**Kick-off: relocatable stainless palletizing cell**

We build packing equipment to order, and small food packers keep asking for the same thing: a palletizing cell with a collaborative arm, an infeed belt and two pallet stations, which they can roll to whichever line is busy. We expect 25 cells a year, each for a different site.

**Work**
- Arm payload 12 kg, gripper included. Cases are closed cartons, 400 x 300 mm in plan, up to 300 mm high and 10 kg.
- Fill two pallets of 1200 x 800 mm, 186 mm high, to 1,100 mm above the floor without moving the cell.
- Six cases a minute, over two shifts. 10,000 running hours before an arm gear is changed.
- Customers' lines deliver at 700 to 800 mm above the floor.

**Place**
- At most 1,800 mm long in the line's direction.
- At most 350 kg without pallets. Two people roll it through a 2.0 m gate without dismantling it.
- It must stand firm on uneven concrete while it works.
- Dry hall, 5 to 40 °C, wiped down daily. Customers expect a stainless cabinet.
- Supplies on site: single-phase 230 V, of which we may draw 1,500 W, and air at 6 bar.

**People and faults**
- Staff walk past without a fence. ISO 10218 and ISO/TS 15066 apply. The cell slows or stops when someone comes up to its front.
- No finger may reach a running nip of the belt.
- A power failure must not drop a case, and a trapped person must be freed without power.
- Our customers have a fitter but no robot workshop. He must be able to change one arm joint on site within a day.
- The tool face follows ISO 9409-1-50-4-M6, so that customers can fit their own grippers.

Layout, processes and suppliers are open. Please come back with a layout, the arm's load cases and a list of what we still have to test.

## Design

## Where the farthest case lies

Pallet positions decide the arm. With both pallets on one side, end to end, the outer case centres lie about 1,450 mm from the arm's axis. With one pallet on each side of a base 792 mm wide, the worst centre is 407 mm along and 1,050 mm across, or 1,126 mm away. I take the second layout.

Links of 595 and 572 mm and a wrist offset of 115 mm reach 1,289 mm with the gripper pointing down. At the worst case position the wrist can still move 596 mm above or below the shoulder. The gripper face hangs 190 mm under the wrist.

An arm on the floor has its shoulder at 143 mm, and cannot reach a case top at 1,100 mm there. On a roof 734 mm high the shoulder is at 877 mm, and case tops from about 90 to 1,283 mm are in reach. That leaves 183 mm for the approach above a full stack, so the farthest cases of each layer go down first. A lifting column would add height that nobody asked for, so the arm stands on a fixed pedestal.

## What the shoulder carries

With the arm level, the gripper pointing down and estimated link masses, the shoulder needs 9.81 x (12 x 1.282 payload + 17.6 kg m of links) = 324 N m. Lifting at 2.5 m/s² raises this to about 406 N m for a moment. The elbow needs about 134 N m, the first wrist joint about 17 N m.

Six equal large joints would be simplest to build. But each is some 6.3 kg heavier than a wrist joint needs to be, and three of them at the wrist add 224 N m at the shoulder. I use two sizes, three joints of each:

- **Large:** motor 3.9 N m, strain wave gear 120 to 1. At 75 % efficiency it holds 3.9 x 120 x 0.75 = 351 N m. The brake holds 5 x 120 = 600 N m.
- **Small:** motor 0.42 N m, gear 100 to 1, which gives 31 N m.

The large gear is rated at 178 N m and allows repeated peaks of 459 N m. At full reach the shoulder therefore works above the rating and below the peak. I accept this because most of a cycle runs at shorter reach. The cubic mean is estimated at 230 N m, below the gear's limit of 281 N m for a mean. That gives about 15,000 hours at a mean motor speed of 600 rpm.

## A joint that a fitter can change

Each joint is a stack: output flange in a crossed roller bearing, gear, motor, brake, encoders and a round driver board under the lid. The stack enters a cast housing from the output end. The output flange enters a socket in the neighbouring link and is held by radial screws, twelve M5 or eight M3, under a sprung steel band. One screw of each ring stands 5 degrees off its pitch, so links go together one way only.

Housings and elbow are sand cast in A356, since 75 housings of each size a year suit a pattern and a core. That asks for walls of 4 to 5 mm and machining only at the open ends. The links are drawn aluminium tube, bonded on machined seats with a dowel in each lap. The other metal parts made for the inside of a joint are round, so they are turned: output flange, gear case, clamp disc, rotor shaft, cable tube and encoder hub in steel; retainer, bearing plate and motor case in aluminium.

One bus cable and a 4 mm air tube run through the hollow joints. The wrist's bore is 10 mm, and 4.5 + 4 mm fits side by side. Behind every neck the air tube has a push-in union and the bus has a plug on the board, so one joint comes off by itself.

## Holding a carton

The pad is 118 x 76 mm, with about 6,200 mm² open to vacuum. The arm lifts only from 55 kPa, which holds 340 N. Lifting 12 kg at 2.5 m/s² takes 12 x 12.3 = 148 N, so the factor is 2.3.

A case 300 mm high tilts with 12 x 2.5 x 0.15 = 4.5 N m when the arm speeds up sideways. The pad resists with (340 - 118) x 0.035 = 7.8 N m. The margin is modest, so the controller limits acceleration to 2.5 m/s² while a case hangs, and leaky cartons are refused.

The air valve stays where it was last set, so vacuum remains on without power. If the air fails, 1.8 l in the receiver gives at most 1.8 x 3 bar / 80 l/min = about 4 s to set the case down. Pressure lost in the 4 mm tube shortens that, so it must be tested.

## A base that rolls, then stands

Castors alone leave swivel play under a swinging arm. Four pedal locks put the cell on solid feet instead, each adjustable by 6 mm either way. The cell without the moving arm weighs about 259 kg and holds 259 x 9.81 x 0.291 = 739 N m about a row of feet. The level, loaded arm tips with about 200 N m, and braking at 2.5 m/s² adds roughly 150.

The arm could stand on the cabinet, but a 2 mm roof would flex. A 150 x 150 x 5 mm steel tube inside goes down to a 20 mm anchor plate under the deck. At 324 N m it bends by only about 0.1 mm at the gripper. The cabinet then carries the conveyor posts and its own fittings. It is folded from 2 mm stainless 304. Deck and frame are welded mild steel, laser cut, folded or sawn, and powder coated.

## The belt and its nips

A fixed belt would suit one site only. This one stands on two clamped posts over a low step at the cabinet's rear, and its top can be set from 677 to 855 mm. Two gas springs of 140 N balance about 29 kg.

A 24 V drum motor gives 4 N m, or 4 / 0.032 = 125 N at the belt. Two cases sliding at a friction of 0.3 need 59 N. Acetal bars fill the loop between bed and rollers. The one at the drum stands 2.5 to 5 mm off. The one at the idler must leave room for the take-up: it is as close at the slackest setting, but 10 mm farther off in the middle. A finger would fit in there from the side, so the side plates at the idler stay level with the belt as far as the slider bed. A guard comes within 3 mm of the belt at the cabinet end. The far side comes off as one piece, so an endless belt slides on.

## Bought parts and controls

Motors, gears, bearings, brakes, castors, locks, drum motor, controller and safety devices are bought. The controller limits the 48 V bus to 25 A, or 1,200 W, which leaves 300 W for its losses and the 24 V devices. A scanner at the front slows or stops the arm. The emergency stop ramps the arm down, then cuts the bus, and the brakes close on an arm at rest.

## Order of building

Weld and coat the base, and fit castors and locks. Bolt on pedestal and electrical plate, and lower the finished cabinet over them. The controller goes in through the door opening. Conveyor and service panel follow, then the arm's foot. The arm is joined on the bench from the first joint outward, set on the foot and closed with its lids and release caps, and the gripper comes last. Level the feet, zero the joints and test the stops.

## Verdicts

- **Payload 12 kg:** not yet shown. With the gripper pointing down the motor holds 351 against 324 N m, only 8 % more on estimated link masses. Lifting at 2.5 m/s² takes 406 / (120 x 0.75) = 4.5 N m from a motor of 3.9 N m. That is within the gear's repeated peak, though above its rating, but the motor's short-time torque and its heat at 40 °C must be worked out before release. If they fall short, it needs a stronger motor or a gentler lift. The gripper weighs about 0.7 kg, so a 10 kg case fits.
- **Stacks to 1,100 mm:** met for reach, 1,283 mm at the worst corner.
- **Six cases a minute:** to be tested. At 1 m/s I estimate 8.5 s a cycle.
- **10,000 hours:** to be tested, because of the shoulder gear's load.
- **Line height 700 to 800 mm:** met, 677 to 855 mm.
- **Length:** met, at most 1,643 mm from scanner to belt end, with the idler drawn right out.
- **Gate 2.0 m:** met, 1,810 mm over the pallet stops when pushed in, and 1,910 mm when drawn out. They make the cell wide to steer. The push that two people need on uneven concrete is to be measured.
- **Mass 350 kg:** met by estimate, 290 kg.
- **Standing firm:** met for tipping. Floors worse than 6 mm either way need packing.
- **Hall and wiping:** met by the cabinet's 304 sheet. Its doors and front window are acrylic, which alcohol can craze, so the cleaner must be agreed with the customer or the plastic changed. The painted base and arm can chip, so their coating must still be proved against wiping and knocks. Temperature is to be tested.
- **Supplies:** 230 V and 6 bar met; the 1,500 W limit is to be measured, and the bus limit lowered if the cell draws more.
- **People nearby:** not met until it is tested against both standards. Pallets hide their outer sides from the scanner, and the cabinet hides the belt's end, so the arm's own force limits must protect people there. These act only after contact, so over pallets and belt the arm may run only as fast as the contact test allows; if that is too slow for six cases a minute, those sides need scanners too. The model has none there, and the contact test holds up its release.
- **Belt nips:** met by the gaps at the drum and above the idler, open below the idler. The drum end has gaps of up to 5 mm. The gap at the idler is 2.5 + 10 = 12.5 mm or more in the middle setting, where a finger would fit, but the raised side plates shut it off and leave only 228 - 225 = 3 mm beside the belt. The result needs a check with a test finger. The lower run enters the idler from below. The side plates cover that nip for 137 mm from the idler's axis, but beyond them 10 mm stand open above a belt that gives way. Unless it is proved that no finger gets from there to the nip, the side plates must reach below the lower run along its whole length.
- **Power failure:** missed. The case stays up only while the site's air holds. If both fail, it is held for 4 s at most and then falls. A battery that the isolator also cuts off must keep arm and controls running until the case is set down, and the receiver must be sized for that time. Still to be worked out are the longest time for setting down, the battery's energy and the receiver's volume that follow from it, and a place for both. The model has neither yet, and this holds up its release.
- **Freeing a person:** to be tested. Each brake has a hand release. Under a closed lid it would cost three screws first, so it stands 4 mm out through the lid, under a plastic cap that pulls off by hand. On the last joint it passes through the status light, whose LED ring is only 36 mm wide to make room. The links beyond shoulder or elbow must be propped. The time that this takes, and the force to turn a joint back through its gear, are to be tested.
- **Joint change in a day:** to be tested.
- **Tool face:** met, four M6 on a 50 mm circle.

One more limit stays: the shoulder's own range would take the arm into the cabinet doors, so the controller's safety planes end its travel at the roof and the doors.

design.py (build123d, millimetres) builds the pieces and their assembly, and ends with product, the parts list, where each made piece names the folder of its shop programs. Its other words: bodies: what moves as one, the first standing still; joins: how the copies of a body hold; joints: a tree, each at 0 in the pose drawn; stops: copies that meet at the end of a range; couples: gears, screws, belts and cables; cables: drawn only; order: each copy with the way it comes from, and how far; show: about six seconds of the product at work; yearly: how many are made in a year; spec: the ratings, loads, sizes and flows of such a product; drives: what moves each axis; tools: tool points with their payload. Part 1 of 5:

FILE: design.py
"""Relocatable palletizing cell: a six-axis 12 kg collaborative arm on a stainless cabinet, with infeed belt and two pallet stations."""
import math
from functools import cache
from types import SimpleNamespace as Sizes

from build123d import *


# ---------------------------------------------------------------- arm
ARM_X, ROOF_Z = 588, 734
SHOULDER_Z, UPPER_ARM, FOREARM, ELBOW_OFFSET, FLANGE_OFFSET = 143, 595, 572, 167, 103.5
UPPER_ARM_ANGLE, WRIST_ANGLE = 60, 55  # of the upper arm and of axis 5, above level
JOINT_GAP = 1  # between a housing and the link that its output carries
PLAY, SOCKET_PLAY, TIGHT = 0.02, 0.05, 0.01  # on the radius: pilots, spigots in milled bores, press fits

# Joint sizes. z runs from the neck's axis toward the lid, x along the neck. All inside the shell
LARGE = Sizes(
    name="Large", r=74.5, end_r=70.5, end=-90, top=71, wall=5, blend=4, neck=93, neck_r=69, neck_room_r=64, neck_way_r=54,
    spigot_r=59, socket=14, band=13.5, radial_m=5, radial_l=20, radial_n=12,
    lid_h=23, lid_edge=5, lid_wall=7, lid_spigot=5, lid_m=4, lid_l=20, lid_screw_r=65, lobe_r=6.5, cord=1.5, groove_r=69,
    seat=-76, seat_t=11, recess_r=68.4, pilot_r=59.5, case_m=4, case_l=16, case_screw_r=63.5, case_n=16, case_flange=5, retainer_t=8, case_sunk=4,
    roller=(70, 100, 13), nip=0.03, seal=(80, 90, 5), clamp_t=7, hollow_r=28, floor_t=23,
    ratio=120, spline_r=55, spline_t=14, teeth_r=40.6, cup=24, boss_r=26, boss_t=7, nose_r=13, boss_m=8, boss_l=30, boss_screw_r=20,
    spline_m=5, spline_l=35, spline_screw_r=50, spline_n=12, plate_t=5, plate_lip=2, motor_pilot=3, washer_t=3,
    ball=(30, 42, 7), shaft_r=14, flat=1, shaft_bore_r=11, tube_r=10, tube_bore_r=8.5, v_ring_h=6,
    steady=(20, 32, 7), ring_seat_r=9.5, hub_h=10,
    stator_r=42.5, gap_r=31.5, rotor_r=25.5, stack=38, turns=5.5, stack_z=-8.5, motor_wall=3, rear_z=36, rear_t=10,
    brake_h=18, brake_flange=4, hub_r=20, post_m=4, post_r=35, post_h=25, lead_d=7, ring_r=(19, 21, 28), board_r=56,
    loop_r=26, socket_r=44, riser_r=64, rim_flat=51, motor_socket=(30, 20, 8), motor_at=(34, -12), phase_pitch=6, phase_hole=2.7, release=(34, 4, 6),
    bus_d=6, lanes=((-4, 2), (4.5, -3.7)), speed=120, rated=178, peak=459, motor_nm=3.9, brake_nm=5, gear_size=32, phase_amps=30)
SMALL = Sizes(
    name="Small", r=45, end_r=44.5, end=-56, top=44, wall=4, blend=3, neck=58, neck_r=42.5, neck_room_r=36, neck_way_r=32,
    spigot_r=36, socket=9.5, band=9, radial_m=3, radial_l=12, radial_n=8,
    lid_h=16, lid_edge=3, lid_wall=5, lid_spigot=4, lid_m=3, lid_l=16, lid_screw_r=38, lobe_r=4.5, cord=1, groove_r=41.5,
    seat=-46, seat_t=9, recess_r=42.5, pilot_r=36.2, case_m=3, case_l=12, case_screw_r=39.2, case_n=8, case_flange=3, retainer_t=3, case_sunk=0,
    roller=(40, 65, 10), nip=0.02, seal=(45, 55, 4), clamp_t=2.5, hollow_r=16, floor_t=13,
    ratio=100, spline_r=35, spline_t=7.5, teeth_r=25.4, cup=21.5, boss_r=16, boss_t=4.5, nose_r=8, boss_m=5, boss_l=16, boss_screw_r=12,
    spline_m=3, spline_l=20, spline_screw_r=31, spline_n=12, plate_t=3, plate_lip=1, motor_pilot=2.5, washer_t=2,
    ball=(17, 26, 5), shaft_r=8, flat=0.5, shaft_bore_r=6.5, tube_r=6, tube_bore_r=5, v_ring_h=4.5,
    steady=(12, 18, 4), ring_seat_r=5.75, hub_h=6,
    stator_r=25, gap_r=17.5, rotor_r=13, stack=14, turns=3, stack_z=1.5, motor_wall=2.5, rear_z=19, rear_t=7,
    brake_h=11, brake_flange=2, hub_r=11, post_m=3, post_r=21, post_h=18, lead_d=4, ring_r=(12, 13.5, 17), board_r=32.5,
    loop_r=14.5, socket_r=23.5, riser_r=37.5, rim_flat=29.5, motor_socket=(20, 13, 5.5), motor_at=(19, -6.5), phase_pitch=3.5, phase_hole=1.9, release=(23, 3, 4.4),
    bus_d=4.5, lanes=((-1.5, 2), (1.5, -2.3)), speed=180, rated=31, peak=82, motor_nm=0.42, brake_nm=0.6, gear_size=20, phase_amps=15)
BOARD_T, READER_T, ENCODER_T, ENCODER_GAP, WAVE_T, BAND_T, BAND_ANGLE, BOSS_SCREWS = 1.6, 2, 3, 0.5, 0.7, 0.5, 359.5, 8
BUS_SOCKET, TOOL_BUS_SOCKET = (22, 15, 6), (6, 15, 20)  # XT30 (2+2) with its plug in: the right-angle and the upright kind
BRAKE_SOCKET, LAMP_SOCKET, WIRE_PITCH = (10, 6, 5), (4.5, 6, 8), 2  # JST PH with its plug in: side entry and top entry
PIN_BACK, BUS_H, LINE_H = 3, 3.3, 6.4  # a lying socket's body behind its pins; over the board, the bus cable at its plugs, and cable and air tube where they leave the shaft
RELEASE_TRAVEL, RELEASE_OUT, RELEASE_GUIDE = 2, 4, 5  # each brake's hand release: its stroke, how far it stands out of the lid, and its length in the brake
RELEASE_WAY_D, RELEASE_CAP_D, RELEASE_CAP_H = 9.2, 11.6, 6  # its hole in the lid, and the cap over it
AIR_D, UNION_D, UNION_LEG, UNION_GRIP, UNION_Z = 4, 8.2, 16, 10, 4  # the air tube, and the push-in elbow behind each neck
CLOCKING = 5  # one screw of a ring stands so many degrees off its pitch, and the joint goes together one way only
PRY_D, PRY_DEPTH, PRY_H = 10, 2, 1.5  # two notches in each lid's rim
BUS_PINS = ((0, -4.5, 1.9), (0, 0.5, 1.9), (-1, 4.6, 0.8), (1, 4.6, 0.8))  # x, y and hole of 48 V, ground and the CAN pair
POST_ANGLE, MOTOR_LEAD_ANGLE, BRAKE_LEAD_ANGLE, SOCKET_ANGLE, LANE_ANGLE, READER_ANGLES, SLOT_ANGLE = 60, 90, 281, 7, 135, (285, 335), 163  # round the joint's axis, from the neck
LOOP_TURN, LAMP_SOCKET_ANGLES, LAMP_SOCKET_R, LAMP_LEAD_R = 210, (195, 235), 12.5, (15, 5)  # the bus cable's service loop over the board; where the lamp's leads start and end
for j in (LARGE, SMALL):
    j.face = j.end - JOINT_GAP  # where the driven link begins
    j.roller_z = j.seat - j.case_flange
    j.boss_z = j.roller_z + j.roller[2] + j.clamp_t
    j.floor_z, j.nose_z = (j.roller_z + j.roller[2] - depth for depth in (j.floor_t, 5))
    j.spline_z = j.boss_z + j.cup
    j.plate_z = j.spline_z + j.spline_t
    j.motor_z = j.plate_z + j.plate_t
    j.ball_z = j.plate_z + j.plate_lip
    j.brake_z = j.rear_z + j.rear_t
    j.board_z = j.brake_z + j.brake_flange + j.post_h
    j.ring_z = j.board_z - READER_T - ENCODER_GAP - ENCODER_T
    j.steady_z = j.ring_z - 0.3 - j.steady[2]
    j.case_entered = j.case_l - j.case_flange - j.retainer_t + j.case_sunk
    j.slot = j.bus_d + 0.5
    j.board_top = j.board_z + BOARD_T
    j.brake_r = j.stator_r + j.motor_wall - 1.5
    j.aside = math.sqrt(j.riser_r ** 2 - j.socket_r ** 2)  # from the neck the bus cable rises between board and wall, so far beside its socket's radius
    j.lid_bore_r = j.groove_r + 0.8 * j.cord
    j.band_r = j.neck_r - BAND_T
    j.offset = j.neck - j.face  # from one housing's axis crossing to the next
    j.lid_face = j.top + j.lid_h - 0.5
UPPER_TUBE_R, UPPER_TUBE_WALL, COLLAR_R, COLLAR_L, COLLAR_LAP = 53, 4, 71, 34, 28
FOREARM_R, FOREARM_WALL, FOREARM_LAP = 44, 3, 25
UPPER_SEAT_R, FOREARM_SEAT_R, FOREARM_BORE_R, GLUE_GAP = 52.5, 43.7, 41.3, 0.05
LAP_PIN, LAP_PIN_AT = (5, 10), 16  # the dowel of each bonded lap, and how far it stands from the tube's end
ELBOW_X, ELBOW_END, ELBOW_R, ELBOW_WALL, ELBOW_SKIRT, ELBOW_FULLNESS = 72, 98, 52, 5, 16, 2.1
FOOT_R, FOOT_FLANGE, FOOT_BOLT_R, FOOT_BOLT_SEAT, FOOT_FLAT, FOOT_WAY_Z = 94, 16, 82, 14, 76, 14
FOOT_H = SHOULDER_Z + LARGE.face
FOOT_DOWEL_D, FOOT_SLOT = 8.04, 1  # one dowel stands in a hole, the other in a slot that is so much longer each way
HOOD_L, HOOD_W, HOOD_H, HOOD_SCREW_Y, ARM_WAY_D = 26, 50, 28, 20, 16
SOCKET_FLANGE, SOCKET_SCREW_Y, SOCKET_NOSE_R, SOCKET_MATING, SOCKET_KEY = (32, 20, 2.5), 12, 7, 9, 2  # the socket under the hood
ROOF_WAY_X, ROOF_WAY_D = 90, 24  # leaves the plug's leads room to go with it
LAMP_R, LAMP_H, LAMP_SEAT_R, LAMP_CAP_R, LAMP_SCALLOP_D = 39, 15, 30, 32, 7
LAMP_RELEASE_SEAT = 1.8  # the release cap's seat, over the lamp cap's underside
LAMP_RELEASE_Z = SMALL.top + SMALL.lid_h + LAMP_H + LAMP_RELEASE_SEAT
TOOL_R, TOOL_PCD_R, TOOL_PILOT_R, TOOL_FACE_R = 44, 25, 15.75, 31.5  # ISO 9409-1-50-4-M6
TOOL_L = FLANGE_OFFSET + SMALL.face
TOOL_BUTTON_Z = 17
TOOL_FLOOR, TOOL_ROOM_R, TOOL_BOARD_R, TOOL_HOLE_R, TOOL_POST_R, TOOL_POST_H = 14, 32, 26, 5, 17, 5
ADAPTER_L, ADAPTER_R, ADAPTER_FLANGE, ADAPTER_SCREW_R = 54, 15, 8, 10
GRIPPER_L, GRIPPER_W, GRIPPER_T, FOAM_T, GRIPPER_PORT_Y = 118, 76, 22, 10, 25
SWITCH_X, RELIEF_X = 35, -30
AIR_WAY_Z, AIR_WAY_D, FOAM_WALL, FOAM_WEB, RIB_PITCH, RIB_L, RIB_W, FITTING_H = 8, 4.2, 6, 4, 64, 36, 6, 15
TOOL_PILOT, ADAPTER_PILOT, PORT_SEAL_R, PORT_SEAL_DEPTH = 6, 5.8, 5, 1  # the O-ring between flange and adapter is squeezed by a fifth
EJECTOR_M, EJECTOR_PITCH, EJECTOR_THREAD, EJECTOR_BORE, EJECTOR_WAIST, EJECTOR_SEAL_Z, SEAL_CORD = 12, 1, 4, 9, 7, 15.2, 1.5
EJECTOR_RELIEF, EJECTOR_LEAD_IN = 11.5, 60  # how deep the tap drill goes on past the cross drilling, and the angle of the cone from there to the seat

# ---------------------------------------------------------------- base
PALLET_L, PALLET_W, PALLET_H, PALLET_Y = 1200, 800, 186, 400
BASE_L, BASE_W, DECK_Z, SKIRT, DECK_T, DECK_BEND = 1290, 792, 212, 150, 5, 6
LOCK_X, LOCK_Y, NOTCH_W, LOCK_HOLES, LOCK_GAP, LOCK_SLOT, LOCK_SLOT_X = 64, 291, 82, (80, 105), 42, (20, 5), 24
LOCK_STROKE, PAD_M, PAD_PITCH, PAD_NUT, LEVELLING = LOCK_GAP, 16, 2, (24, 8), 6  # each pad's spindle, its lock nut, and how far it screws up or down
UNDER_Z = DECK_Z - DECK_T
FRAME_W, FRAME_H, FRAME_WALL, FRAME_Y, FRAME_X = 80, 40, 4, 280, 130
ANCHOR_L, ANCHOR_W, ANCHOR_T = 280, 340, 20
CASTOR_X, CASTOR_PLATE, CASTOR_HOLES, WHEEL_R, CASTOR_TRAIL = 275, (140, 140, 10), (105, 105), 62.5, 40
CASTOR_H = UNDER_Z - FRAME_H - CASTOR_PLATE[2]
STOP_X, STOP_Z, SLEEVE, SLEEVE_L, STOP_BAR, STOP_BAR_L = 1230, 145, (70, 50, 4), 208, (60, 40, 3), 506
STOP_PLUNGER_Y, STOP_KNOB_Y, STOP_TRAVEL, PLUNGER_Z, PLUNGER_THREAD, PLUNGER_STROKE = 490, 455, 50, 23, 26, 8
SLEEVE_HOLE_Y, SLEEVE_HOLE_D = 436, 9
STOP_STRIP, STOP_SCREW_Y = (5, 25), 550
BACKING, BACKING_AT = (196, 130, 15), (1178, 135)
PALLET_SENSOR_X, PALLET_SENSOR_Z, SENSOR_M, SENSOR_PITCH, SENSOR_L, SENSOR_SUNK = 595, 100, 18, 1, 55, 1
RECEIVER_X, RECEIVER_R, RECEIVER_L, RECEIVER_DROP, RECEIVER_HOLES = 965, 45, 320, 55, (60, 200)
FRONT_WAY, REAR_WAY, WAY_D = (70, 0), (830, -60), 30  # cable holes in the deck
SCANNER_Z, SCANNER_W, SCANNER_H, SCANNER_BACK, SCANNER_L, SCANNER_SCREW_X = 164, 104, 54, 30, 112, 48
PEDESTAL, PEDESTAL_WALL, PEDESTAL_FOOT, PEDESTAL_TOP, PEDESTAL_BOLTS = 150, 5, (260, 300, 15), (230, 230, 20), (210, 250)

# ---------------------------------------------------------------- cabinet
CABINET_X0, CABINET_X1, CABINET_W, CORNER_R, SKIN = 8, 1282, 400, 50, 2
HOOD_X, TOWER_X, STEP_Z, STEP_R = 92, 916, 420, 35
WINDOW_Z, WINDOW_RISE, WINDOW_T, WINDOW_TOP_T, WINDOW_EDGE_R = 434, 103, 4, 10, 6
DOOR_X0, DOOR_X1, DOOR_Z0, DOOR_Z1, DOOR_T, DOOR_GAP = 138, 873, 251, 687, 5, 2
DOOR_W, DOOR_H, DOOR_Z = (DOOR_X1 - DOOR_X0 - 3 * DOOR_GAP) / 2, DOOR_Z1 - DOOR_Z0 - 2 * DOOR_GAP, (DOOR_Z0 + DOOR_Z1) / 2
HINGE_DZ, HINGE_L, HINGE_LEAF, HINGE_T, HINGE_HOLES, HINGE_PLATE_T, DOOR_SWING = 132, 54, 27, 6, (18, 15), 8, 110
DOOR_Y = -CABINET_W / 2 + SKIN - DOOR_T  # outer face
DOOR_LAP, DOOR_STOP_X, TONGUE_PLAY, TONGUE_RAMP = (30, 360), (475, 833), 0.4, 1.5
HANDLE_X, HANDLE_Z, HANDLE_PITCH, CAM_LOCK_X, CAM_LOCK_DZ = 322, 80, 132, 279, 168  # from the hinge line and the door's middle
WALL_FLANGE, WALL_SCREW_Y, WALL_SCREW_X, SEAM_X = 28, 184, (230, 480, 700, 985), (104, 1186)
BEACON_AT, CRADLE_AT, ROOF_SCREW_R, PENDANT_AT, PENDANT_TILT = (152, 128), (172, -104), 18, (-44, 30), 45
CRADLE_BACK, CRADLE_LIP = (122, 40, 7), 3
SCREEN, SCREEN_AT, SCREEN_TILT, VESA = (256, 146, 22), (52, 0, 628), 7, 75
BRACKET_T, SCREEN_BRACKET_W, SCREEN_FIX_Z = 3, 110, 660
CONTROLLER, CONTROLLER_X, CONTROLLER_HOLES, CONTROLLER_FLANGE, SHOULDER_D = (307, 235, 410), 298, (120, 265), 3, 7
PANEL_X, PANEL_Y, PANEL_W, PANEL_H, RAIL_Z, AIR_Z = 818, 130, 176, 470, (390, 250), 100
FAN_AT, VENT_AT, FAN_CUT, FAN_HOLES = (1100, 320), (285, 640), 92, 104  # in the far wall
ISOLATOR_AT, MAINS_AT, AIR_INLET_AT, EARTH_AT, DECK_EARTH_AT, HATCH_EARTH_AT = (-80, 330), (60, 290), (100, 290), (960, 300), (901, 40), (10, 360)
HATCH, HATCH_Z, HATCH_PANEL, HATCH_HOLES = (250, 140), 320, (290, 176), (270, 156)  # in the rear wall

# ---------------------------------------------------------------- conveyor
ROLLER_X, ROLLER_PITCH, ROLLER_Z, ROLLER_R, BELT_T, BELT_W, AXLE_R = 958, 500, 703, 30, 2, 450, 10
CHEEK_Y, CHEEK_T, BLOCK_W, BLOCK_T, BLOCK_DROP, BLOCK_SCREW = 228, 8, 60, 36, 44, (20, -32)
RAIL_X, RAIL_L, RAIL, SIDE_RAIL_Z, RAIL_SCREW_X = 1040, 368, (40, 30, 3), 698, (48, 128)
CROSS_X, CROSS_L, CROSS_Z, CROSS_T, CROSS_SCREW_X = 1000, 140, 640, 20, (-50, 0, 50)
BAR, BAR_INSET, BED_W = 25, 20, 440
BAR_X, BAR_Z = (RAIL_X + BAR_INSET, RAIL_X + RAIL_L - BAR_INSET), SIDE_RAIL_Z
POST_X, POST_Y, POST_R, POST_WALL, CLAMP_H, CLAMP_FLANGE, CLAMP_HOLES = 1020, 150, 20, 3, 68, (82, 92, 10), (60, 70)
POST_PLATE_T, BELT_LIFT, BELT_DROP, STEP_WAY = 8, 120, 58, (1110, 60)
GAS_ROD, GAS_TUBE, GAS_STROKE, GAS_L, GAS_STUD = 8, 18, 250, 549, 8
CROWN, CROWN_L = 0.3, 110  # both rollers fall off toward their ends, which keeps the belt in the middle
DRUM_FLATS, DRUM_FLAT_L, DRUM_LEAD_D = 14, 12, 8
DRUM_PLAY = 0.5  # between each shoulder of the drum motor's axle and its end block
GUARD_W, GUARD_T, GUARD_GAP, GUARD_TOP, GUARD_FOOT = 2 * CHEEK_Y - 2, 3, 3, 714, 36
FILLER_L, FILLER_GAP, FILLER_DROP, FILLER_BEVEL, FILLER_GRIP = 2 * CHEEK_Y - 2, 2.5, 13, 40, 6  # the bars that fill the nips inside the belt's loop
PHOTOCELL_X, PHOTOCELL, PHOTOCELL_HOLES = 1100, (14, 20, 44), 26
POST_L = CROSS_Z - DECK_Z - BELT_DROP

PITCH = {2.5: 0.45, 3: 0.5, 4: 0.7, 5: 0.8, 6: 1, 8: 1.25, 10: 1.5, 12: 1.75}
CLEAR = {2.5: 2.9, 3: 3.4, 4: 4.5, 5: 5.5, 6: 6.6, 8: 9, 10: 11, 12: 13.5}
HEAD = {2.5: 4.5, 3: 5.5, 4: 7, 5: 8.5, 6: 10, 8: 13, 10: 16, 12: 18}
KEY = {2.5: 2, 3: 2.5, 4: 3, 5: 4, 6: 5, 8: 6, 10: 8, 12: 10}
FLATS = {3: 5.5, 4: 7, 5: 8, 6: 10}
SINK = 0.2  # countersunk heads lie this far under the face
UP, DOWN = (Align.CENTER, Align.CENTER, Align.MIN), (Align.CENTER, Align.CENTER, Align.MAX)
X, Y, Z = Vector(1, 0, 0), Vector(0, 1, 0), Vector(0, 0, 1)


# ================================================================ sketches and features
def outline(*points, on=Plane.XZ):
    """A closed sketch through (u, v) corners. A third number breaks the corner: + a chamfer, - a radius."""
    spots, corners, edges = [Vector(p[0], p[1]) for p in points], [], []
    for k, point in enumerate(points):
        size, here = point[2] if len(point) > 2 else 0, spots[k]
        back, ahead = (spots[k - 1] - here).normalized(), (spots[(k + 1) % len(spots)] - here).normalized()
        half = math.radians(back.get_angle(ahead)) / 2
        leg = size if size >= 0 else -size / math.tan(half)
        crown = here + (back + ahead).normalized() * (-size / math.sin(half) + size) if size < 0 else None
        corners.append((here + back * leg, crown, here + ahead * leg))
    for (start, crown, end), following in zip(corners, corners[1:] + corners[:1]):
        if (end - start).length > 1e-6:
            edges.append(Edge.make_three_point_arc(start, crown, end) if crown is not None else Edge.make_line(start, end))
        if (following[0] - end).length > 1e-6:
            edges.append(Edge.make_line(end, following[0]))
    return Face(Wire(edges)).moved(on.location)


def annulus(inner, outer, low, high, edge=0):
    """The half section of a plain ring."""
    bore = edge if inner else 0
    return outline((inner, low, bore), (outer, low, edge), (outer, high, edge), (inner, high, bore))


def seat(point, out, across=None):
    """A place on a face, with z pointing out of it."""
    return Plane(tuple(point), x_dir=across, z_dir=out).location


def circle_of(radius, count, z=0, start=0, down=False):
    return [Rot(0, 0, start + 360 * k / count) * Pos(radius, 0, z) * Rot(180 * down, 0, 0) for k in range(count)]


def grid(pitch, z=0, down=False):
    return [Pos(i * pitch[0] / 2, k * pitch[1] / 2, z) * Rot(180 * down, 0, 0) for i in (-1, 1) for k in (-1, 1)]


def clocked(count):
    return [Rot(0, 0, (k + 0.5) * 360 / count + CLOCKING * (k == 0)) for k in range(count)]


def radial(j, radius, z):
    """The places of a socket's radial screws."""
    return [turn * Pos(radius, 0, z) * Rot(0, 90, 0) for turn in clocked(j.radial_n)]


def on(frames, places):
    return [frame * place for frame in frames for place in places]


def drill(places, d, depth):
    with Locations(*places):
        Cylinder(d / 2, depth, align=DOWN, mode=Mode.SUBTRACT)


def tap(places, m, entered):
    """Blind threads for screws that enter so far; the tap goes on by its lead, and the tap drill two pitches further."""
    depth = round(entered + 1.7 * PITCH[m], 1)
    drill(places, m, depth)
    drill(places, round(m - PITCH[m] + 0.001, 1), depth + 2 * PITCH[m])


def countersink(places, m, depth):
    drill(places, CLEAR[m], depth)
    with Locations(*on(places, [Pos(0, 0, 0.3)])):
        Cone(m / 2, 1.12 * m + SINK + 0.3, 0.62 * m + SINK + 0.3, align=DOWN, mode=Mode.SUBTRACT)


def counterbore(places, m, sunk, depth):
    drill(places, CLEAR[m], depth)
    drill(places, HEAD[m] + (0.5 if m < 4 else 1), sunk)


def threads(places, m, depth, pitch=None, male=False):
    return [{"male": male, "d": m, "pitch": pitch or PITCH[m], "from": tuple(p.position), "to": tuple((p * Pos(0, 0, -depth)).position)} for p in places]


def box_tube(width, height, wall, length):
    with BuildPart() as tube:
        with BuildSketch():
            RectangleRounded(width, height, 2 * wall)
            RectangleRounded(width - 2 * wall, height - 2 * wall, wall, mode=Mode.SUBTRACT)
        extrude(amount=length)
    return tube.part


def ring(inner, outer, low, high, edge=0):
    with BuildPart() as part:
        revolve(annulus(inner, outer, low, high, edge), Axis.Z)
    return part.part


# ================================================================ standard parts
@cache
def cap_screw(m, length):
    with BuildPart() as screw:
        revolve(outline((0, -length), (m / 2, -length, 0.1 * m), (m / 2, 0), (HEAD[m] / 2, 0), (HEAD[m] / 2, m, 0.1 * m), (0, m)), Axis.Z)
        with BuildSketch(Plane.XY.offset(m)):
            RegularPolygon(KEY[m] / 2, 6, major_radius=False)
        extrude(amount=-0.55 * m, mode=Mode.SUBTRACT)
    return screw.part


@cache
def flat_screw(m, length):
    with BuildPart() as screw:
        revolve(outline((0, -length), (m / 2, -length, 0.1 * m), (m / 2, -0.62 * m), (1.12 * m, 0), (0, 0)), Axis.Z)
        with BuildSketch():
            RegularPolygon(0.31 * m, 6, major_radius=False)
        extrude(amount=-0.4 * m, mode=Mode.SUBTRACT)
    return screw.part


@cache
def button_screw(m, length):
    with BuildPart() as screw:
        revolve(outline((0, -length), (m / 2, -length, 0.1 * m), (m / 2, 0), (0.95 * m, 0), (0.95 * m, 0.55 * m, -0.46 * m), (0, 0.55 * m)), Axis.Z)
        with BuildSketch(Plane.XY.offset(0.55 * m)):
            RegularPolygon(0.31 * m, 6, major_radius=False)
        extrude(amount=-0.35 * m, mode=Mode.SUBTRACT)
    return screw.part


@cache
def nut(m, flats, height):
    with BuildPart() as part:
        with BuildSketch():
            RegularPolygon(flats / 2, 6, major_radius=False)
            Circle(m / 2, mode=Mode.SUBTRACT)
        extrude(amount=height)
    return part.part


def make_hinge_nut():
    """M5 with a nylon insert."""
    with BuildPart() as part:
        add(nut(5, FLATS[5], 4.7))
        revolve(outline((2.5, 4.7), (3.75, 4.7), (3.75, 6.2, 0.5), (2.5, 6.2)), Axis.Z)
    return part.part


def dowel(d, length):
    return ring(0, d / 2, 0, length, 0.1 * d)


def bearing_ring(size, outer):
    """One ring of a rolling bearing (bore, outside, width); the outer one carries the seals."""
    inside, outside, width = size[0] / 2, size[1] / 2, size[2]
    land = 0.27 * (outside - inside)
    race = lambda r: [(r, width / 2 + 0.4 * land), (r - 0.4 * land, width / 2), (r, width / 2 - 0.4 * land)]
    with BuildPart() as part:
        if outer:
            revolve(outline((inside + land + 0.1, 0.5), (outside - land, 0.5), (outside - land, 0), (outside, 0, 0.3), (outside, width, 0.3), (outside - land, width),
                            (outside - land, width - 0.5), (inside + land + 0.1, width - 0.5), *race(inside + land + 0.1)), Axis.Z)
        else:
            revolve(outline((inside + land, 0), (inside, 0, 0.3), (inside, width, 0.3), (inside + land, width), *race(inside + land)), Axis.Z)
    return part.part


# ================================================================ arm: shells and links
def socket_screws(j, face=0):
    """Radial screw holes of a socket whose mouth looks up at z = face."""
    return radial(j, j.band_r, face - j.band / 2)


def neck_of(j):
    return seat((j.neck, 0, 0), X, Z)


def socket(j, mouth):
    """Cuts the bore for an output flange, the step for the cover band and the radial screw holes."""
    step = outline((j.band_r, -j.band), (j.neck_r + 3, -j.band), (j.neck_r + 3, 1), (j.band_r, 1))
    bore = outline((0, -j.socket), (j.spigot_r, -j.socket), (j.spigot_r, -0.4), (j.spigot_r + 0.4, 0), (0, 0))
    for sketch in (step, bore):
        revolve(sketch.moved(mouth), Axis.Z.located(mouth), mode=Mode.SUBTRACT)
    countersink(on([mouth], socket_screws(j)), j.radial_m, j.band_r - j.spigot_r + 1)


@cache
def housing_skin(j_name, over=8):
    """Barrel and neck of a joint housing, a little longer than the finished piece."""
    j = LARGE if j_name == "Large" else SMALL
    swell = lambda z: j.r - (j.r - j.end_r) * ((j.top - z) / (j.top - j.end)) ** 2
    with BuildPart() as skin:
        with BuildSketch(Plane((0, 0, 0), x_dir=-X, z_dir=Y)):
            with BuildLine():
                side = ThreePointArc(*[(swell(z), z) for z in (j.end - over, 0, j.top + over)])
                Polyline(side @ 1, (0, j.top + over), (0, j.end - over), side @ 0)
            make_face()
        revolve(axis=Axis.Z)
        with Locations(seat((0, 0, 0), X, -Z)):
            Cylinder(j.neck_r, j.neck + over, align=UP)
        fillet([e for e in skin.edges() if e.geom_type not in (GeomType.CIRCLE, GeomType.LINE)], j.blend)
    return skin.part


def housing_room(j, stock=0, beyond=1):
    low, floor, wall_r = j.seat + j.seat_t, j.neck - j.socket, j.end_r - j.wall + 0.5
    with BuildPart() as room:
        revolve(outline((0, j.end - beyond), (j.recess_r - stock, j.end - beyond), (j.recess_r - stock, j.seat - stock, -stock), (j.pilot_r - stock, j.seat - stock),
                        (j.pilot_r - stock, low - stock * j.blend / (wall_r - j.pilot_r)), (wall_r, low + j.blend, -j.blend), (j.r - j.wall - 0.5, j.top - j.lid_spigot),
                        (j.r - j.wall - 0.5 - stock / 2, j.top - j.lid_spigot + 1), (j.r - j.wall - 0.5 - stock / 2, j.top + beyond), (0, j.top + beyond), on=Plane((0, 0, 0), x_dir=-X, z_dir=Y)), Axis.Z)
        revolve(outline((0, 0), (j.neck + beyond, 0), (j.neck + beyond, j.spigot_r - max(stock, 1)), (floor + stock, j.spigot_r - max(stock, 1), -stock), (floor + stock, j.neck_way_r), (floor - j.wall, j.neck_way_r),
                        (floor - j.wall - j.neck_room_r + j.neck_way_r, j.neck_room_r, -j.blend), (0, j.neck_room_r), on=Plane.XY), Axis.X)
        with BuildSketch(Plane.XY.offset(j.top - j.lid_spigot - 3.5 * j.lid_m)):  # bosses of the lid screws
            with PolarLocations(j.lid_screw_r + j.lobe_r, 3):
                SlotOverall(4 * j.lobe_r, 2 * j.lobe_r)
        extrude(amount=j.lid_spigot + 3.5 * j.lid_m + beyond + 1, mode=Mode.SUBTRACT)
    return room.part


def housing(j):
    skin, room = housing_skin(j.name), housing_room(j)
    with BuildPart() as shell:
        add(skin)
        with Locations((j.neck, 0, j.end)):
            Box(3 * j.r, 3 * j.r, j.top - j.end, align=(Align.MAX, Align.CENTER, Align.MIN), mode=Mode.INTERSECT)
        add(room, mode=Mode.SUBTRACT)
        revolve(outline((0, j.top - j.lid_spigot), (j.lid_bore_r, j.top - j.lid_spigot), (j.lid_bore_r, j.top - 0.4), (j.lid_bore_r + 0.4, j.top), (0, j.top)), Axis.Z, mode=Mode.SUBTRACT)
        tap(circle_of(j.lid_screw_r, 3, j.top - j.lid_spigot), j.lid_m, 1.75 * j.lid_m)
        tap(case_screws(j, j.seat), j.case_m, j.case_entered)
        socket(j, neck_of(j))
    return shell.part


def make_large_housing():
    return housing(LARGE)


def make_small_housing():
    return housing(SMALL)


def lid_screws(j):
    return circle_of(j.lid_screw_r, 3, j.top - j.lid_spigot + j.lid_l - 1.75 * j.lid_m)


def release_way(j, z):
    """Where a brake's hand release comes up, at the height z."""
    return Rot(0, 0, SLOT_ANGLE) * Pos(j.release[0], 0, z)


def pry_notches(j):
    return circle_of(j.r - PRY_DEPTH + PRY_D / 2, 2, j.top + PRY_H)


def lid(j, opening=0):
    """Origin as the housing's. The spigot carries an O-ring; a blade in the notches levers it out."""
    low, high, spigot, groove = j.top - j.lid_spigot + 0.1, j.top + j.lid_h, j.lid_bore_r - 0.05, j.top - j.lid_spigot / 2
    panel = j.lid_screw_r - 1.5 * j.lid_m
    middle = [(opening, high, 0.4), (opening, low)] if opening else [(panel, high), (panel, high - 0.5), (0, high - 0.5), (0, low)]
    with BuildPart() as cap:
        revolve(outline((spigot, low, 0.3), (spigot, groove - 0.7 * j.cord), (j.groove_r, groove - 0.7 * j.cord), (j.groove_r, groove + 0.7 * j.cord),
                        (spigot, groove + 0.7 * j.cord), (spigot, j.top), (j.r, j.top), (j.r, high, -j.lid_edge), *middle), Axis.Z)
        with BuildSketch(Plane.XY.offset(low)) as room:
            Circle(j.r - j.lid_wall)
            with PolarLocations(j.lid_screw_r, 3):
                Circle(j.lobe_r, mode=Mode.SUBTRACT)
            fillet([v for v in room.vertices() if abs(Vector(v).length - j.r + j.lid_wall) < 0.01 and abs(v.Y) > 0.01], j.lobe_r)
        extrude(amount=high - low - j.wall * 0.7, mode=Mode.SUBTRACT)
        counterbore(circle_of(j.lid_screw_r, 3, high), j.lid_m, high - lid_screws(j)[0].position.Z, high - low)
        drill(pry_notches(j), PRY_D, PRY_H)
        if not opening:
            drill([release_way(j, high)], RELEASE_WAY_D, high - low)
    return cap.part


def make_large_lid():
    return lid(LARGE)


def make_small_lid():
    return lid(SMALL)


def make_lamp_lid():
    return lid(SMALL, LAMP_SEAT_R)


def make_lamp_ring():
    """The status light on the last joint; it stands on the lid at z = 0. Three scallops let the lid's screws and their key by."""
    with BuildPart() as lens:
        revolve(outline((LAMP_SEAT_R - 2.5, -3), (LAMP_SEAT_R - PLAY, -3, 0.4), (LAMP_SEAT_R - PLAY, 0), (LAMP_R, 0), (LAMP_R, LAMP_H, -4), (LAMP_SEAT_R - 2.5, LAMP_H, 0.4)), Axis.Z)
        drill(circle_of(SMALL.lid_screw_r, 3, LAMP_H), LAMP_SCALLOP_D, LAMP_H)
    return lens.part


def make_lamp_cap():
    spigot = LAMP_SEAT_R - 2.5 - PLAY
    with BuildPart() as cap:
        revolve(outline((8.1, 0), (spigot - 2, 0), (spigot - 2, -4), (spigot, -4, 0.4), (spigot, 0), (LAMP_CAP_R, 0), (LAMP_CAP_R, 1.5), (14, 4), (8.1, 4)), Axis.Z)
        drill([release_way(SMALL, 4)], RELEASE_CAP_D + 0.4, 4 - LAMP_RELEASE_SEAT)  # a flat seat for the release cap
        drill([release_way(SMALL, LAMP_RELEASE_SEAT)], RELEASE_WAY_D, LAMP_RELEASE_SEAT)
        drill([release_way(SMALL, 0)], RELEASE_CAP_D + 0.4, 4)  # the spigot makes way for the release
    return cap.part


def make_lamp_button():
    """16 mm flat push button; the panel's face is z = 0."""
    with BuildPart() as button:
        revolve(outline((0, -12), (8, -12), (8, 0), (10, 0), (10, 2, 0.8), (7, 2), (7, 3, 0.5), (0, 3)), Axis.Z)
    return button.part


def band(j):
    """A sprung strip, rolled tighter than it sits, that hides a socket's screws."""
    with BuildPart() as strip:
        revolve(annulus(j.band_r, j.neck_r, -j.band + 0.1, -0.1), Axis.Z, BAND_ANGLE)
    return strip.part


def make_large_band():
    return band(LARGE)


def make_small_band():
    return band(SMALL)


FOOT_SCALLOPS = ((4, 45, 22, FOOT_BOLT_R), (2, 90, 18, FOOT_BOLT_R))  # count, first angle, width, radius of the round end's centre
FOOT_BOLTS = circle_of(FOOT_BOLT_R, 4, FOOT_BOLT_SEAT, 45)
FOOT_DOWELS = circle_of(FOOT_BOLT_R, 2, 0, 90)
FOOT_WAY = seat((-FOOT_FLAT, 0, FOOT_WAY_Z), -X, Y)
HOOD_SCREWS = [FOOT_WAY * Pos(s * HOOD_SCREW_Y, 0, 0) for s in (-1, 1)]
SOCKET_SCREWS = [Pos(s * SOCKET_SCREW_Y, 0, 0) for s in (-1, 1)]


def make_arm_foot():
    j = LARGE
    with BuildPart() as foot:
        revolve(outline((j.neck_way_r, 0, 0.5), (FOOT_R, 0, 0.5), (FOOT_R, FOOT_FLANGE), (j.end_r, FOOT_H - j.band - 2), (j.end_r, FOOT_H), (j.neck_way_r, FOOT_H)), Axis.Z)
        socket(j, Pos(0, 0, FOOT_H))
        with BuildSketch(Plane.XY.offset(FOOT_BOLT_SEAT)):  # scallops for the bolt heads and over the dowels
            for count, start, width, middle in FOOT_SCALLOPS:
                with PolarLocations(middle + 10, count, start):
                    SlotCenterToCenter(20, width)
        extrude(amount=FOOT_H, mode=Mode.SUBTRACT)
        with Locations((-FOOT_FLAT, 0, 0)):  # flat for the plug's hood
            Box(FOOT_R, 2 * FOOT_R, FOOT_H, align=(Align.MAX, Align.CENTER, Align.MIN), mode=Mode.SUBTRACT)
        drill(FOOT_BOLTS, CLEAR[10], FOOT_BOLT_SEAT)
        drill([Pos(0, 0, FOOT_BOLT_SEAT) * FOOT_DOWELS[1]], FOOT_DOWEL_D, FOOT_BOLT_SEAT)
        with BuildSketch():
            with Locations(FOOT_DOWELS[0]):
                SlotCenterToCenter(2 * FOOT_SLOT, FOOT_DOWEL_D)
        extrude(amount=FOOT_BOLT_SEAT, mode=Mode.SUBTRACT)
        drill([FOOT_WAY], ARM_WAY_D, FOOT_FLAT - j.neck_way_r + 2)
        tap(HOOD_SCREWS, 4, 8)
        tap(on([FOOT_WAY], SOCKET_SCREWS), 3, 6)
    return foot.part


def socket_front(play=0):
    """Flange and keyed nose of the arm's socket; z = 0 lies on the foot's flat."""
    with BuildPart() as front:
        with BuildSketch():
            RectangleRounded(SOCKET_FLANGE[0] + 2 * play, SOCKET_FLANGE[1] + 2 * play, 3)
        extrude(amount=SOCKET_FLANGE[2] + play)
        with BuildSketch():
            Circle(SOCKET_NOSE_R + play)
            with Locations((0, SOCKET_NOSE_R)):
                Rectangle(SOCKET_KEY + 2 * play, SOCKET_KEY + 2 * play)
        extrude(amount=SOCKET_MATING + play)
    return front.part


def make_arm_socket():
    """Takes the arm's bus cable and air tube from behind. It is"""
    front = socket_front()
    with BuildPart() as part:
        add(front)
        revolve(outline((0, -14), (ARM_WAY_D / 2 - 0.1, -14, 0.8), (ARM_WAY_D / 2 - 0.1, 0), (0, 0)), Axis.Z)
        countersink(on([Pos(0, 0, SOCKET_FLANGE[2])], SOCKET_SCREWS), 3, SOCKET_FLANGE[2])
    return part.part


def make_arm_plug():
    """Hooded right-angle plug for 48 V, bus and air; in the foot's frame."""
    room = FOOT_WAY * socket_front(0.1)
    with BuildPart() as hood:
        extrude(outline((-FOOT_FLAT, 0), (-FOOT_FLAT, HOOD_H), (-FOOT_FLAT - HOOD_L, HOOD_H, -4), (-FOOT_FLAT - HOOD_L, 0)), HOOD_W / 2, both=True)
        counterbore([p * Pos(0, 0, HOOD_L) for p in HOOD_SCREWS], 4, HOOD_L - 12, HOOD_L)
        add(room, mode=Mode.SUBTRACT)
    return hood.part


def spigot_threads(j):
    """Radial threads of a spigot that enters a socket downward; the socket's mouth is z = 0."""
    tap(radial(j, j.spigot_r, -j.band / 2), j.radial_m, j.radial_l - j.band_r + j.spigot_r + SINK)


def lap_pin(radius, z, side=-1):
    """The outer end of the dowel that clocks a bonded lap and backs up its glue; it stands on the arm's far side."""
    return seat((side * radius, 0, z), side * X)


def pin_hole(places, over=0):
    drill(on(places, [Pos(0, 0, over)]), LAP_PIN[0] - 2 * TIGHT, LAP_PIN[1] + over)


UPPER_TUBE_X = LARGE.neck + COLLAR_L - COLLAR_LAP
FOREARM_X = ELBOW_END - FOREARM_LAP
PLUG_RIM = 3
UPPER_TUBE_L, FOREARM_L = UPPER_ARM - 2 * UPPER_TUBE_X, FOREARM - SMALL.neck - PLUG_RIM - FOREARM_X
COLLAR_PIN = lap_pin(UPPER_TUBE_R + 2.5, COLLAR_L - COLLAR_LAP + LAP_PIN_AT)
ELBOW_PIN = seat((FOREARM_X + LAP_PIN_AT, FOREARM_R + 4, 0), Y)
PLUG_PIN = lap_pin(FOREARM_R, PLUG_RIM + LAP_PIN_AT, 1)


def make_arm_collar():
    """Joins the upper tube to a housing's neck, whose face is z = 0."""
    j, lap, bore = LARGE, COLLAR_L - COLLAR_LAP, UPPER_SEAT_R + GLUE_GAP
    with BuildPart() as collar:
        revolve(outline((j.spigot_r - 16, -j.socket, 0.5), (j.spigot_r - SOCKET_PLAY, -j.socket, 0.8), (j.spigot_r - SOCKET_PLAY, 0.2), (COLLAR_R, 0.2, 0.5), (COLLAR_R, 8, -6),
                        (UPPER_TUBE_R + 2.5, 21, -18), (UPPER_TUBE_R + 2, COLLAR_L), (bore, COLLAR_L, 0.5), (bore, lap), (j.spigot_r - 16, lap, 0.5)), Axis.Z)
        spigot_threads(j)
        pin_hole([COLLAR_PIN], 4)
    return collar.part


def make_upper_tube():
    inside, turned = UPPER_TUBE_R - UPPER_TUBE_WALL, COLLAR_LAP + 0.3
    with BuildPart() as tube:
        revolve(outline((inside, 0), (UPPER_SEAT_R, 0, 0.8), (UPPER_SEAT_R, turned), (UPPER_TUBE_R, turned), (UPPER_TUBE_R, UPPER_TUBE_L - turned),
                        (UPPER_SEAT_R, UPPER_TUBE_L - turned), (UPPER_SEAT_R, UPPER_TUBE_L, 0.8), (inside, UPPER_TUBE_L)), Axis.Z)
        pin_hole([lap_pin(UPPER_TUBE_R, z) for z in (LAP_PIN_AT, UPPER_TUBE_L - LAP_PIN_AT)])
    return tube.part


def make_forearm_tube():
    inside, turned, bored = FOREARM_R - FOREARM_WALL, FOREARM_LAP + 0.3, FOREARM_L - FOREARM_LAP - 1
    with BuildPart() as tube:
        revolve(outline((inside, 0), (FOREARM_SEAT_R, 0, 0.8), (FOREARM_SEAT_R, turned), (FOREARM_R, turned), (FOREARM_R, FOREARM_L),
                        (FOREARM_BORE_R, FOREARM_L, 0.5), (FOREARM_BORE_R, bored), (inside, bored)), Axis.Z)
        pin_hole([lap_pin(FOREARM_R, z) for z in (LAP_PIN_AT, FOREARM_L - LAP_PIN_AT)])
    return tube.part


def make_wrist_plug():
    """Closes the forearm tube and enters the fourth joint's neck, whose face is z = 0."""
    j, inside = SMALL, FOREARM_BORE_R - GLUE_GAP
    with BuildPart() as plug:
        revolve(outline((j.spigot_r - 11, -j.socket, 0.5), (j.spigot_r - SOCKET_PLAY, -j.socket, 0.6), (j.spigot_r - SOCKET_PLAY, 0.2), (FOREARM_R, 0.2, 0.5), (FOREARM_R, PLUG_RIM), (inside, PLUG_RIM),
                        (inside, PLUG_RIM + FOREARM_LAP, 0.8), (inside - 3, PLUG_RIM + FOREARM_LAP), (inside - 3, PLUG_RIM + 2), (j.spigot_r - 11, PLUG_RIM + 2, 0.5)), Axis.Z)
        spigot_threads(j)
        pin_hole([PLUG_PIN])
    return plug.part


ELBOW_Y = -ELBOW_OFFSET - LARGE.face  # the socket's mouth, from the forearm's axis
ELBOW_MOUTH = seat((0, ELBOW_Y, 0), -Y, X)


def elbow_bend(wall=0):
    """The quarter turn from the third joint's output to the forearm, lofted through sections that fan out from its inner corner."""
    big, small, y0 = LARGE.end_r - 0.3, ELBOW_R - 0.3, ELBOW_Y + ELBOW_SKIRT
    sections = []
    for k in range(9):
        turn = math.radians(k * 90 / 8)
        way = Vector(-math.cos(turn), math.sin(turn))
        reach = lambda a, b, n: ((abs(way.X) / a) ** n + (abs(way.Y) / b) ** n) ** (-1 / n)
        inner, outer = reach(ELBOW_X - big, -small - y0, 2) + wall, reach(ELBOW_X + big, small - y0, ELBOW_FULLNESS) - wall
        high, middle = small + (big - small) * math.cos(turn) ** 2 - wall, Vector(ELBOW_X, y0) + way * (inner + outer) / 2
        spots = [middle + way * (outer - inner) / 2 * math.cos(a * math.pi / 8) + Z * high * math.sin(a * math.pi / 8) for a in range(8, 24)]
        sections.append(Wire([Edge.make_spline(spots, periodic=True, parameters=list(range(17)))]))
    return Solid.make_loft(sections)


def elbow_skin(stock=0):
    j, bend = LARGE, elbow_bend()
    with BuildPart() as skin:
        add(bend)
        revolve(outline((0, stock), (j.end_r, stock), (j.end_r, -ELBOW_SKIRT), (0, -ELBOW_SKIRT)).moved(ELBOW_MOUTH), Axis.Z.located(ELBOW_MOUTH))
        revolve(outline((ELBOW_X, 0), (ELBOW_X, ELBOW_R), (ELBOW_X + 8, ELBOW_R, -30), (ELBOW_END, FOREARM_R + 3), (ELBOW_END + stock + 0.01, FOREARM_R + 3), (ELBOW_END + stock + 0.01, 0), on=Plane.XY), Axis.X)
    return skin.part


def elbow_room(beyond=1):
    j, bend = LARGE, elbow_bend(ELBOW_WALL)
    with BuildPart() as room:
        add(bend)
        with Locations(ELBOW_MOUTH * Pos(0, 0, -j.socket - ELBOW_WALL)):
            Box(3 * j.r, 3 * j.r, j.socket, align=UP, mode=Mode.SUBTRACT)
            Cylinder(j.neck_way_r, j.socket + ELBOW_WALL + beyond, align=UP)
        with Locations(ELBOW_MOUTH * Pos(0, 0, 2 - j.socket)):
            Cylinder(j.spigot_r - 2, j.socket - 2 + beyond, align=UP)
        with Locations((FOREARM_X - ELBOW_WALL, 0, 0)):
            Box(j.socket, 2 * ELBOW_R, 2 * ELBOW_R, align=(Align.MIN, Align.CENTER, Align.CENTER), mode=Mode.SUBTRACT)
        with Locations(seat((FOREARM_X - ELBOW_WALL, 0, 0), X)):
            Cylinder(FOREARM_R - 5, ELBOW_WALL + FOREARM_LAP + beyond, align=UP)
    return room.part


def make_elbow():
    skin, room, bore = elbow_skin(), elbow_room(), FOREARM_SEAT_R + GLUE_GAP
    with BuildPart() as elbow:
        add(skin)
        socket(LARGE, ELBOW_MOUTH)
        revolve(outline((FOREARM_X, 0), (FOREARM_X, bore), (ELBOW_END - 0.5, bore), (ELBOW_END + 0.5, bore + 1), (ELBOW_END + 0.5, 0), on=Plane.XY), Axis.X, mode=Mode.SUBTRACT)
        add(room, mode=Mode.SUBTRACT)
        pin_hole([ELBOW_PIN], 4)
    return elbow.part


TOOL_SCREWS = circle_of(TOOL_PCD_R, 4, -TOOL_L, 45, down=True)
TOOL_POSTS = circle_of(TOOL_POST_R, 3, TOOL_FLOOR - TOOL_L, 0)
TOOL_SIDES = [Rot(0, 0, a) * Pos(TOOL_R - 2, 0, -TOOL_BUTTON_Z) * Rot(0, 90, 0) for a in (-25, -90, 135)]  # two buttons and the M8 socket
TOOL_BOARD_Z, TOOL_LEAD = TOOL_FLOOR - TOOL_L + TOOL_POST_H + BOARD_T, 20  # the board's top; how far the wires run inward before they drop to it
TOOL_BUS = Rot(0, 0, 262) * Pos(8.5, 0, TOOL_BOARD_Z)
AIR_PORT = Pos(0, 0, TOOL_FLOOR - TOOL_L)

def make_tool_flange():
    """Its socket's mouth is z = 0; the face below is ISO 9409-1-50-4-M6, with the air port in the middle of its centring bore."""
    j = SMALL
    with BuildPart() as flange:
        revolve(outline((TOOL_PILOT_R, -TOOL_L, 0.5), (TOOL_FACE_R, -TOOL_L, 0.5), (TOOL_FACE_R, -TOOL_L + 6), (TOOL_R, -TOOL_L + 12, -3), (TOOL_R, 0), (TOOL_ROOM_R, 0),
                        (TOOL_ROOM_R, TOOL_FLOOR - TOOL_L), (0, TOOL_FLOOR - TOOL_L), (0, TOOL_PILOT - TOOL_L), (TOOL_PILOT_R, TOOL_PILOT - TOOL_L)), Axis.Z)
        drill([AIR_PORT], AIR_WAY_D, TOOL_FLOOR)
        drill([AIR_PORT], 5, 5.5)
        socket(j, Pos(0, 0, 0))
        tap(TOOL_SCREWS, 6, 8)
        drill(circle_of(TOOL_PCD_R, 1, -TOOL_L, down=True), 6 - 2 * TIGHT, 9)
        tap(TOOL_POSTS, 3, 4)
        drill([p * Pos(0, 0, 2) for p in TOOL_SIDES], 12, 2)
        drill(TOOL_SIDES, 8, TOOL_R - TOOL_ROOM_R)
    return flange.part


def make_flange_button():
    with BuildPart() as button:
        revolve(outline((0, -12), (4, -12), (4, 0), (5.5, 0), (5.5, 1.8, 0.5), (3, 1.8), (3, 2.6, 0.4), (0, 2.6)), Axis.Z)
    return button.part


def make_tool_socket():
    with BuildPart() as part:
        revolve(outline((0, -12), (4, -12), (4, 0), (5.5, 0), (5.5, 2), (4, 2), (4, 6, 0.4), (2.8, 6), (2.8, 3), (0, 3)), Axis.Z)
    return part.part


ADAPTER_SCREWS = circle_of(ADAPTER_SCREW_R, 4, 0, 45)


def make_gripper_adapter():
    """z = 0 bears on the tool flange; the gripper hangs toward +z. An O-ring in its pilot seals on the flange's air port, so that four screws part the gripper from the arm."""
    bore, floor = AIR_WAY_D / 2, PORT_SEAL_DEPTH - ADAPTER_PILOT
    with BuildPart() as adapter:
        revolve(outline((bore, floor), (PORT_SEAL_R, floor), (PORT_SEAL_R, -ADAPTER_PILOT), (TOOL_PILOT_R - PLAY, -ADAPTER_PILOT, 0.6), (TOOL_PILOT_R - PLAY, 0), (TOOL_FACE_R, 0, 0.5),
                        (TOOL_FACE_R, ADAPTER_FLANGE, 0.5), (ADAPTER_R, ADAPTER_FLANGE, -2), (ADAPTER_R, ADAPTER_L, 0.5), (5 - PLAY, ADAPTER_L), (5 - PLAY, ADAPTER_L + 2, 0.4), (bore, ADAPTER_L + 2)), Axis.Z)
        drill(circle_of(TOOL_PCD_R, 4, ADAPTER_FLANGE, 45), CLEAR[6], ADAPTER_FLANGE)
        drill(circle_of(TOOL_PCD_R, 1, ADAPTER_FLANGE, 180), 6.04, ADAPTER_FLANGE)
        tap(on([Pos(0, 0, ADAPTER_L)], ADAPTER_SCREWS), 5, 11)
    return adapter.part


def make_air_fitting():
    """Slim push-in fitting that swivels, with a hexagon inside."""
    with BuildPart() as fitting:
        revolve(outline((1.3, -4), (2.5, -4, 0.5), (2.5, 0), (4, 0), (4, FITTING_H, 0.5), (2.1, FITTING_H), (2.1, 2), (1.3, 2)), Axis.Z)
    return fitting.part


GRIPPER_PORTS = [seat((x, GRIPPER_PORT_Y, 0), -Z) for x in (0, SWITCH_X, RELIEF_X)]  # ejector, vacuum switch, relief valve
GRIPPER_CHAMBER, GRIPPER_SEAT = 4, 10
AIR_WAY, AIR_WAY_L, AIR_PLUG_THREAD = seat((0, GRIPPER_W / 2, AIR_WAY_Z), Y), GRIPPER_W / 2, 6.5


def make_gripper_plate():
    """z = 0 bears on the adapter. Air runs from the middle through a cross drilling to the ejector, which empties the chamber under the foam.
    The ejector's O-ring passes thread and cross drilling untouched, and a cone leads it into its seat. The underside is"""
    relief = (EJECTOR_M - EJECTOR_PITCH) / 2
    cone = (relief - EJECTOR_BORE / 2) / math.tan(math.radians(EJECTOR_LEAD_IN / 2))
    with BuildPart() as plate:
        with BuildSketch():
            RectangleRounded(GRIPPER_L, GRIPPER_W, 3)
        extrude(amount=GRIPPER_T)
        with BuildSketch(Plane.XY.offset(GRIPPER_T)):
            RectangleRounded(GRIPPER_L - 2 * FOAM_WALL, GRIPPER_W - 2 * FOAM_WALL, 6)
            with GridLocations(RIB_PITCH, 0, 2, 1):  # ribs that back the foam's webs
                SlotOverall(RIB_L, RIB_W, rotation=90, mode=Mode.SUBTRACT)
        extrude(amount=-GRIPPER_CHAMBER, mode=Mode.SUBTRACT)
        counterbore(on([Pos(0, 0, GRIPPER_T)], ADAPTER_SCREWS), 5, GRIPPER_T - GRIPPER_SEAT, GRIPPER_T)
        drill([seat((0, 0, 0), -Z)], 10, 3.2)
        drill([seat((0, 0, 0), -Z)], AIR_WAY_D, AIR_WAY_Z + 3.5)
        for port, d in zip(GRIPPER_PORTS, (EJECTOR_BORE, 8, 5)):
            drill([port], d, GRIPPER_T)
        drill(GRIPPER_PORTS[:1], EJECTOR_M, EJECTOR_THREAD + 1.5 * EJECTOR_PITCH)
        drill(GRIPPER_PORTS[:1], 2 * relief, EJECTOR_RELIEF)
        with Locations(GRIPPER_PORTS[0] * Pos(0, 0, -EJECTOR_RELIEF)):
            Cone(EJECTOR_BORE / 2, relief, cone, align=DOWN, mode=Mode.SUBTRACT)
        drill([AIR_WAY], AIR_WAY_D, AIR_WAY_L)
        drill([AIR_WAY], 5, AIR_PLUG_THREAD)
    return plate.part


def make_gripper_foam():
    """A frame with two webs, 6200 mm2 inside. On leaky board the ejector reaches 60 kPa, and the vacuum switch lets the arm lift only from 55 kPa, which hold 340 N.
     Its windows are"""
    with BuildPart() as foam:
        with BuildSketch() as plan:
            RectangleRounded(GRIPPER_L, GRIPPER_W, 3)
            Rectangle(GRIPPER_L - 2 * FOAM_WALL, GRIPPER_W - 2 * FOAM_WALL, mode=Mode.SUBTRACT)
            with GridLocations(RIB_PITCH, 0, 2, 1):
                Rectangle(FOAM_WEB, GRIPPER_W)
            fillet([v for v in plan.vertices() if abs(abs(v.Y) - GRIPPER_W / 2 + FOAM_WALL) < 0.01], 4)
        extrude(amount=FOAM_T)
    return foam.part


def gripper_fitting(m, r, height, depth):
    with BuildPart() as fitting:
        revolve(outline((0.2 * m, -depth), (m / 2, -depth, 0.5), (m / 2, 0), (r, 0), (r, 0.4 * height), (0.7 * r, 0.4 * height), (0.7 * r, height, 0.8), (0.2 * m, height)), Axis.Z)
    return fitting.part


def make_ejector():
    """A cartridge for a reamed bore. Its waist is a ring passage, so that it is fed at any angle; one O-ring shuts that off from the vacuum, and one under the head from outside."""
    r, high, bore, waist, land, thread, squeezed = 9.5, 14, 2, EJECTOR_WAIST / 2, EJECTOR_BORE / 2 - 0.05, EJECTOR_M / 2, 0.8 * SEAL_CORD
    root, upper, lower, tip = EJECTOR_BORE / 2 - squeezed, 1 - EJECTOR_SEAL_Z, -1 - EJECTOR_SEAL_Z, GRIPPER_CHAMBER - GRIPPER_T
    with BuildPart() as ejector:
        revolve(outline((bore, tip), (land, tip, 0.3), (land, lower), (root, lower), (root, upper), (land, upper), (land, upper + 0.8), (waist, upper + 0.8), (waist, -EJECTOR_THREAD),
                        (thread, -EJECTOR_THREAD, 0.5), (thread, squeezed), (thread + 2, squeezed), (thread + 2, 0), (r, 0), (r, 0.4 * high), (0.7 * r, 0.4 * high), (0.7 * r, high, 0.8), (bore, high)), Axis.Z)
        drill([seat((0, -EJECTOR_M, -AIR_WAY_Z), -Y)], 3, 2 * EJECTOR_M)
    return ejector.part


def boss_screws(j, z):
    return circle_of(j.boss_screw_r, BOSS_SCREWS, z)


def spline_screws(j, z):
    return circle_of(j.spline_screw_r, j.spline_n, z, 180 / j.spline_n)


def case_screws(j, z):
    return [turn * Pos(j.case_screw_r, 0, z) * Rot(180, 0, 0) for turn in clocked(j.case_n)]


def posts(j, z):
    return circle_of(j.post_r, 3, z, POST_ANGLE)


def output_flange(j):
    """Runs in the crossed roller bearing; the seal's lip runs on its land. Its top is faced to suit the bearing, so that the clamp disc closes on both."""
    low, top, journal, land = j.face - j.socket, j.roller_z + j.roller[2] - PLAY, j.roller[0] / 2 + TIGHT / 2, j.seal[0] / 2
    floor, rim = j.floor_z, j.spigot_r - 3.2 * j.radial_m - 1
    with BuildPart() as flange:
        revolve(outline((rim, low, 0.5), (j.spigot_r - SOCKET_PLAY, low, 0.8), (j.spigot_r - SOCKET_PLAY, j.face, 0.4), (land, j.face), (land, j.roller_z, 0.8), (journal, j.roller_z), (journal, top, 0.6),
                        (j.nose_r, top, 0.5), (j.nose_r, floor, 0.5), (j.hollow_r, floor), (j.hollow_r, low + j.socket / 2, 1), (rim, low + j.socket / 2)), Axis.Z)
        tap(boss_screws(j, top), j.boss_m, j.boss_l - j.washer_t - j.boss_t - j.clamp_t)
        tap(radial(j, j.spigot_r, j.face - j.band / 2), j.radial_m, j.radial_l - j.band_r + j.spigot_r + SINK)
    return flange.part


def cable_bush(j):
    """Lines the output flange's bore as far as the cable tube, and keeps the twisting cables off its edge."""
    r, z, top = j.nose_r - PLAY, j.floor_z, j.nose_z - 0.2
    with BuildPart() as bush:
        revolve(outline((r - 1, z - 1.2, -1), (r + 3, z - 1.2), (r + 3, z), (r, z), (r, top), (r - 1, top)), Axis.Z)
    return bush.part
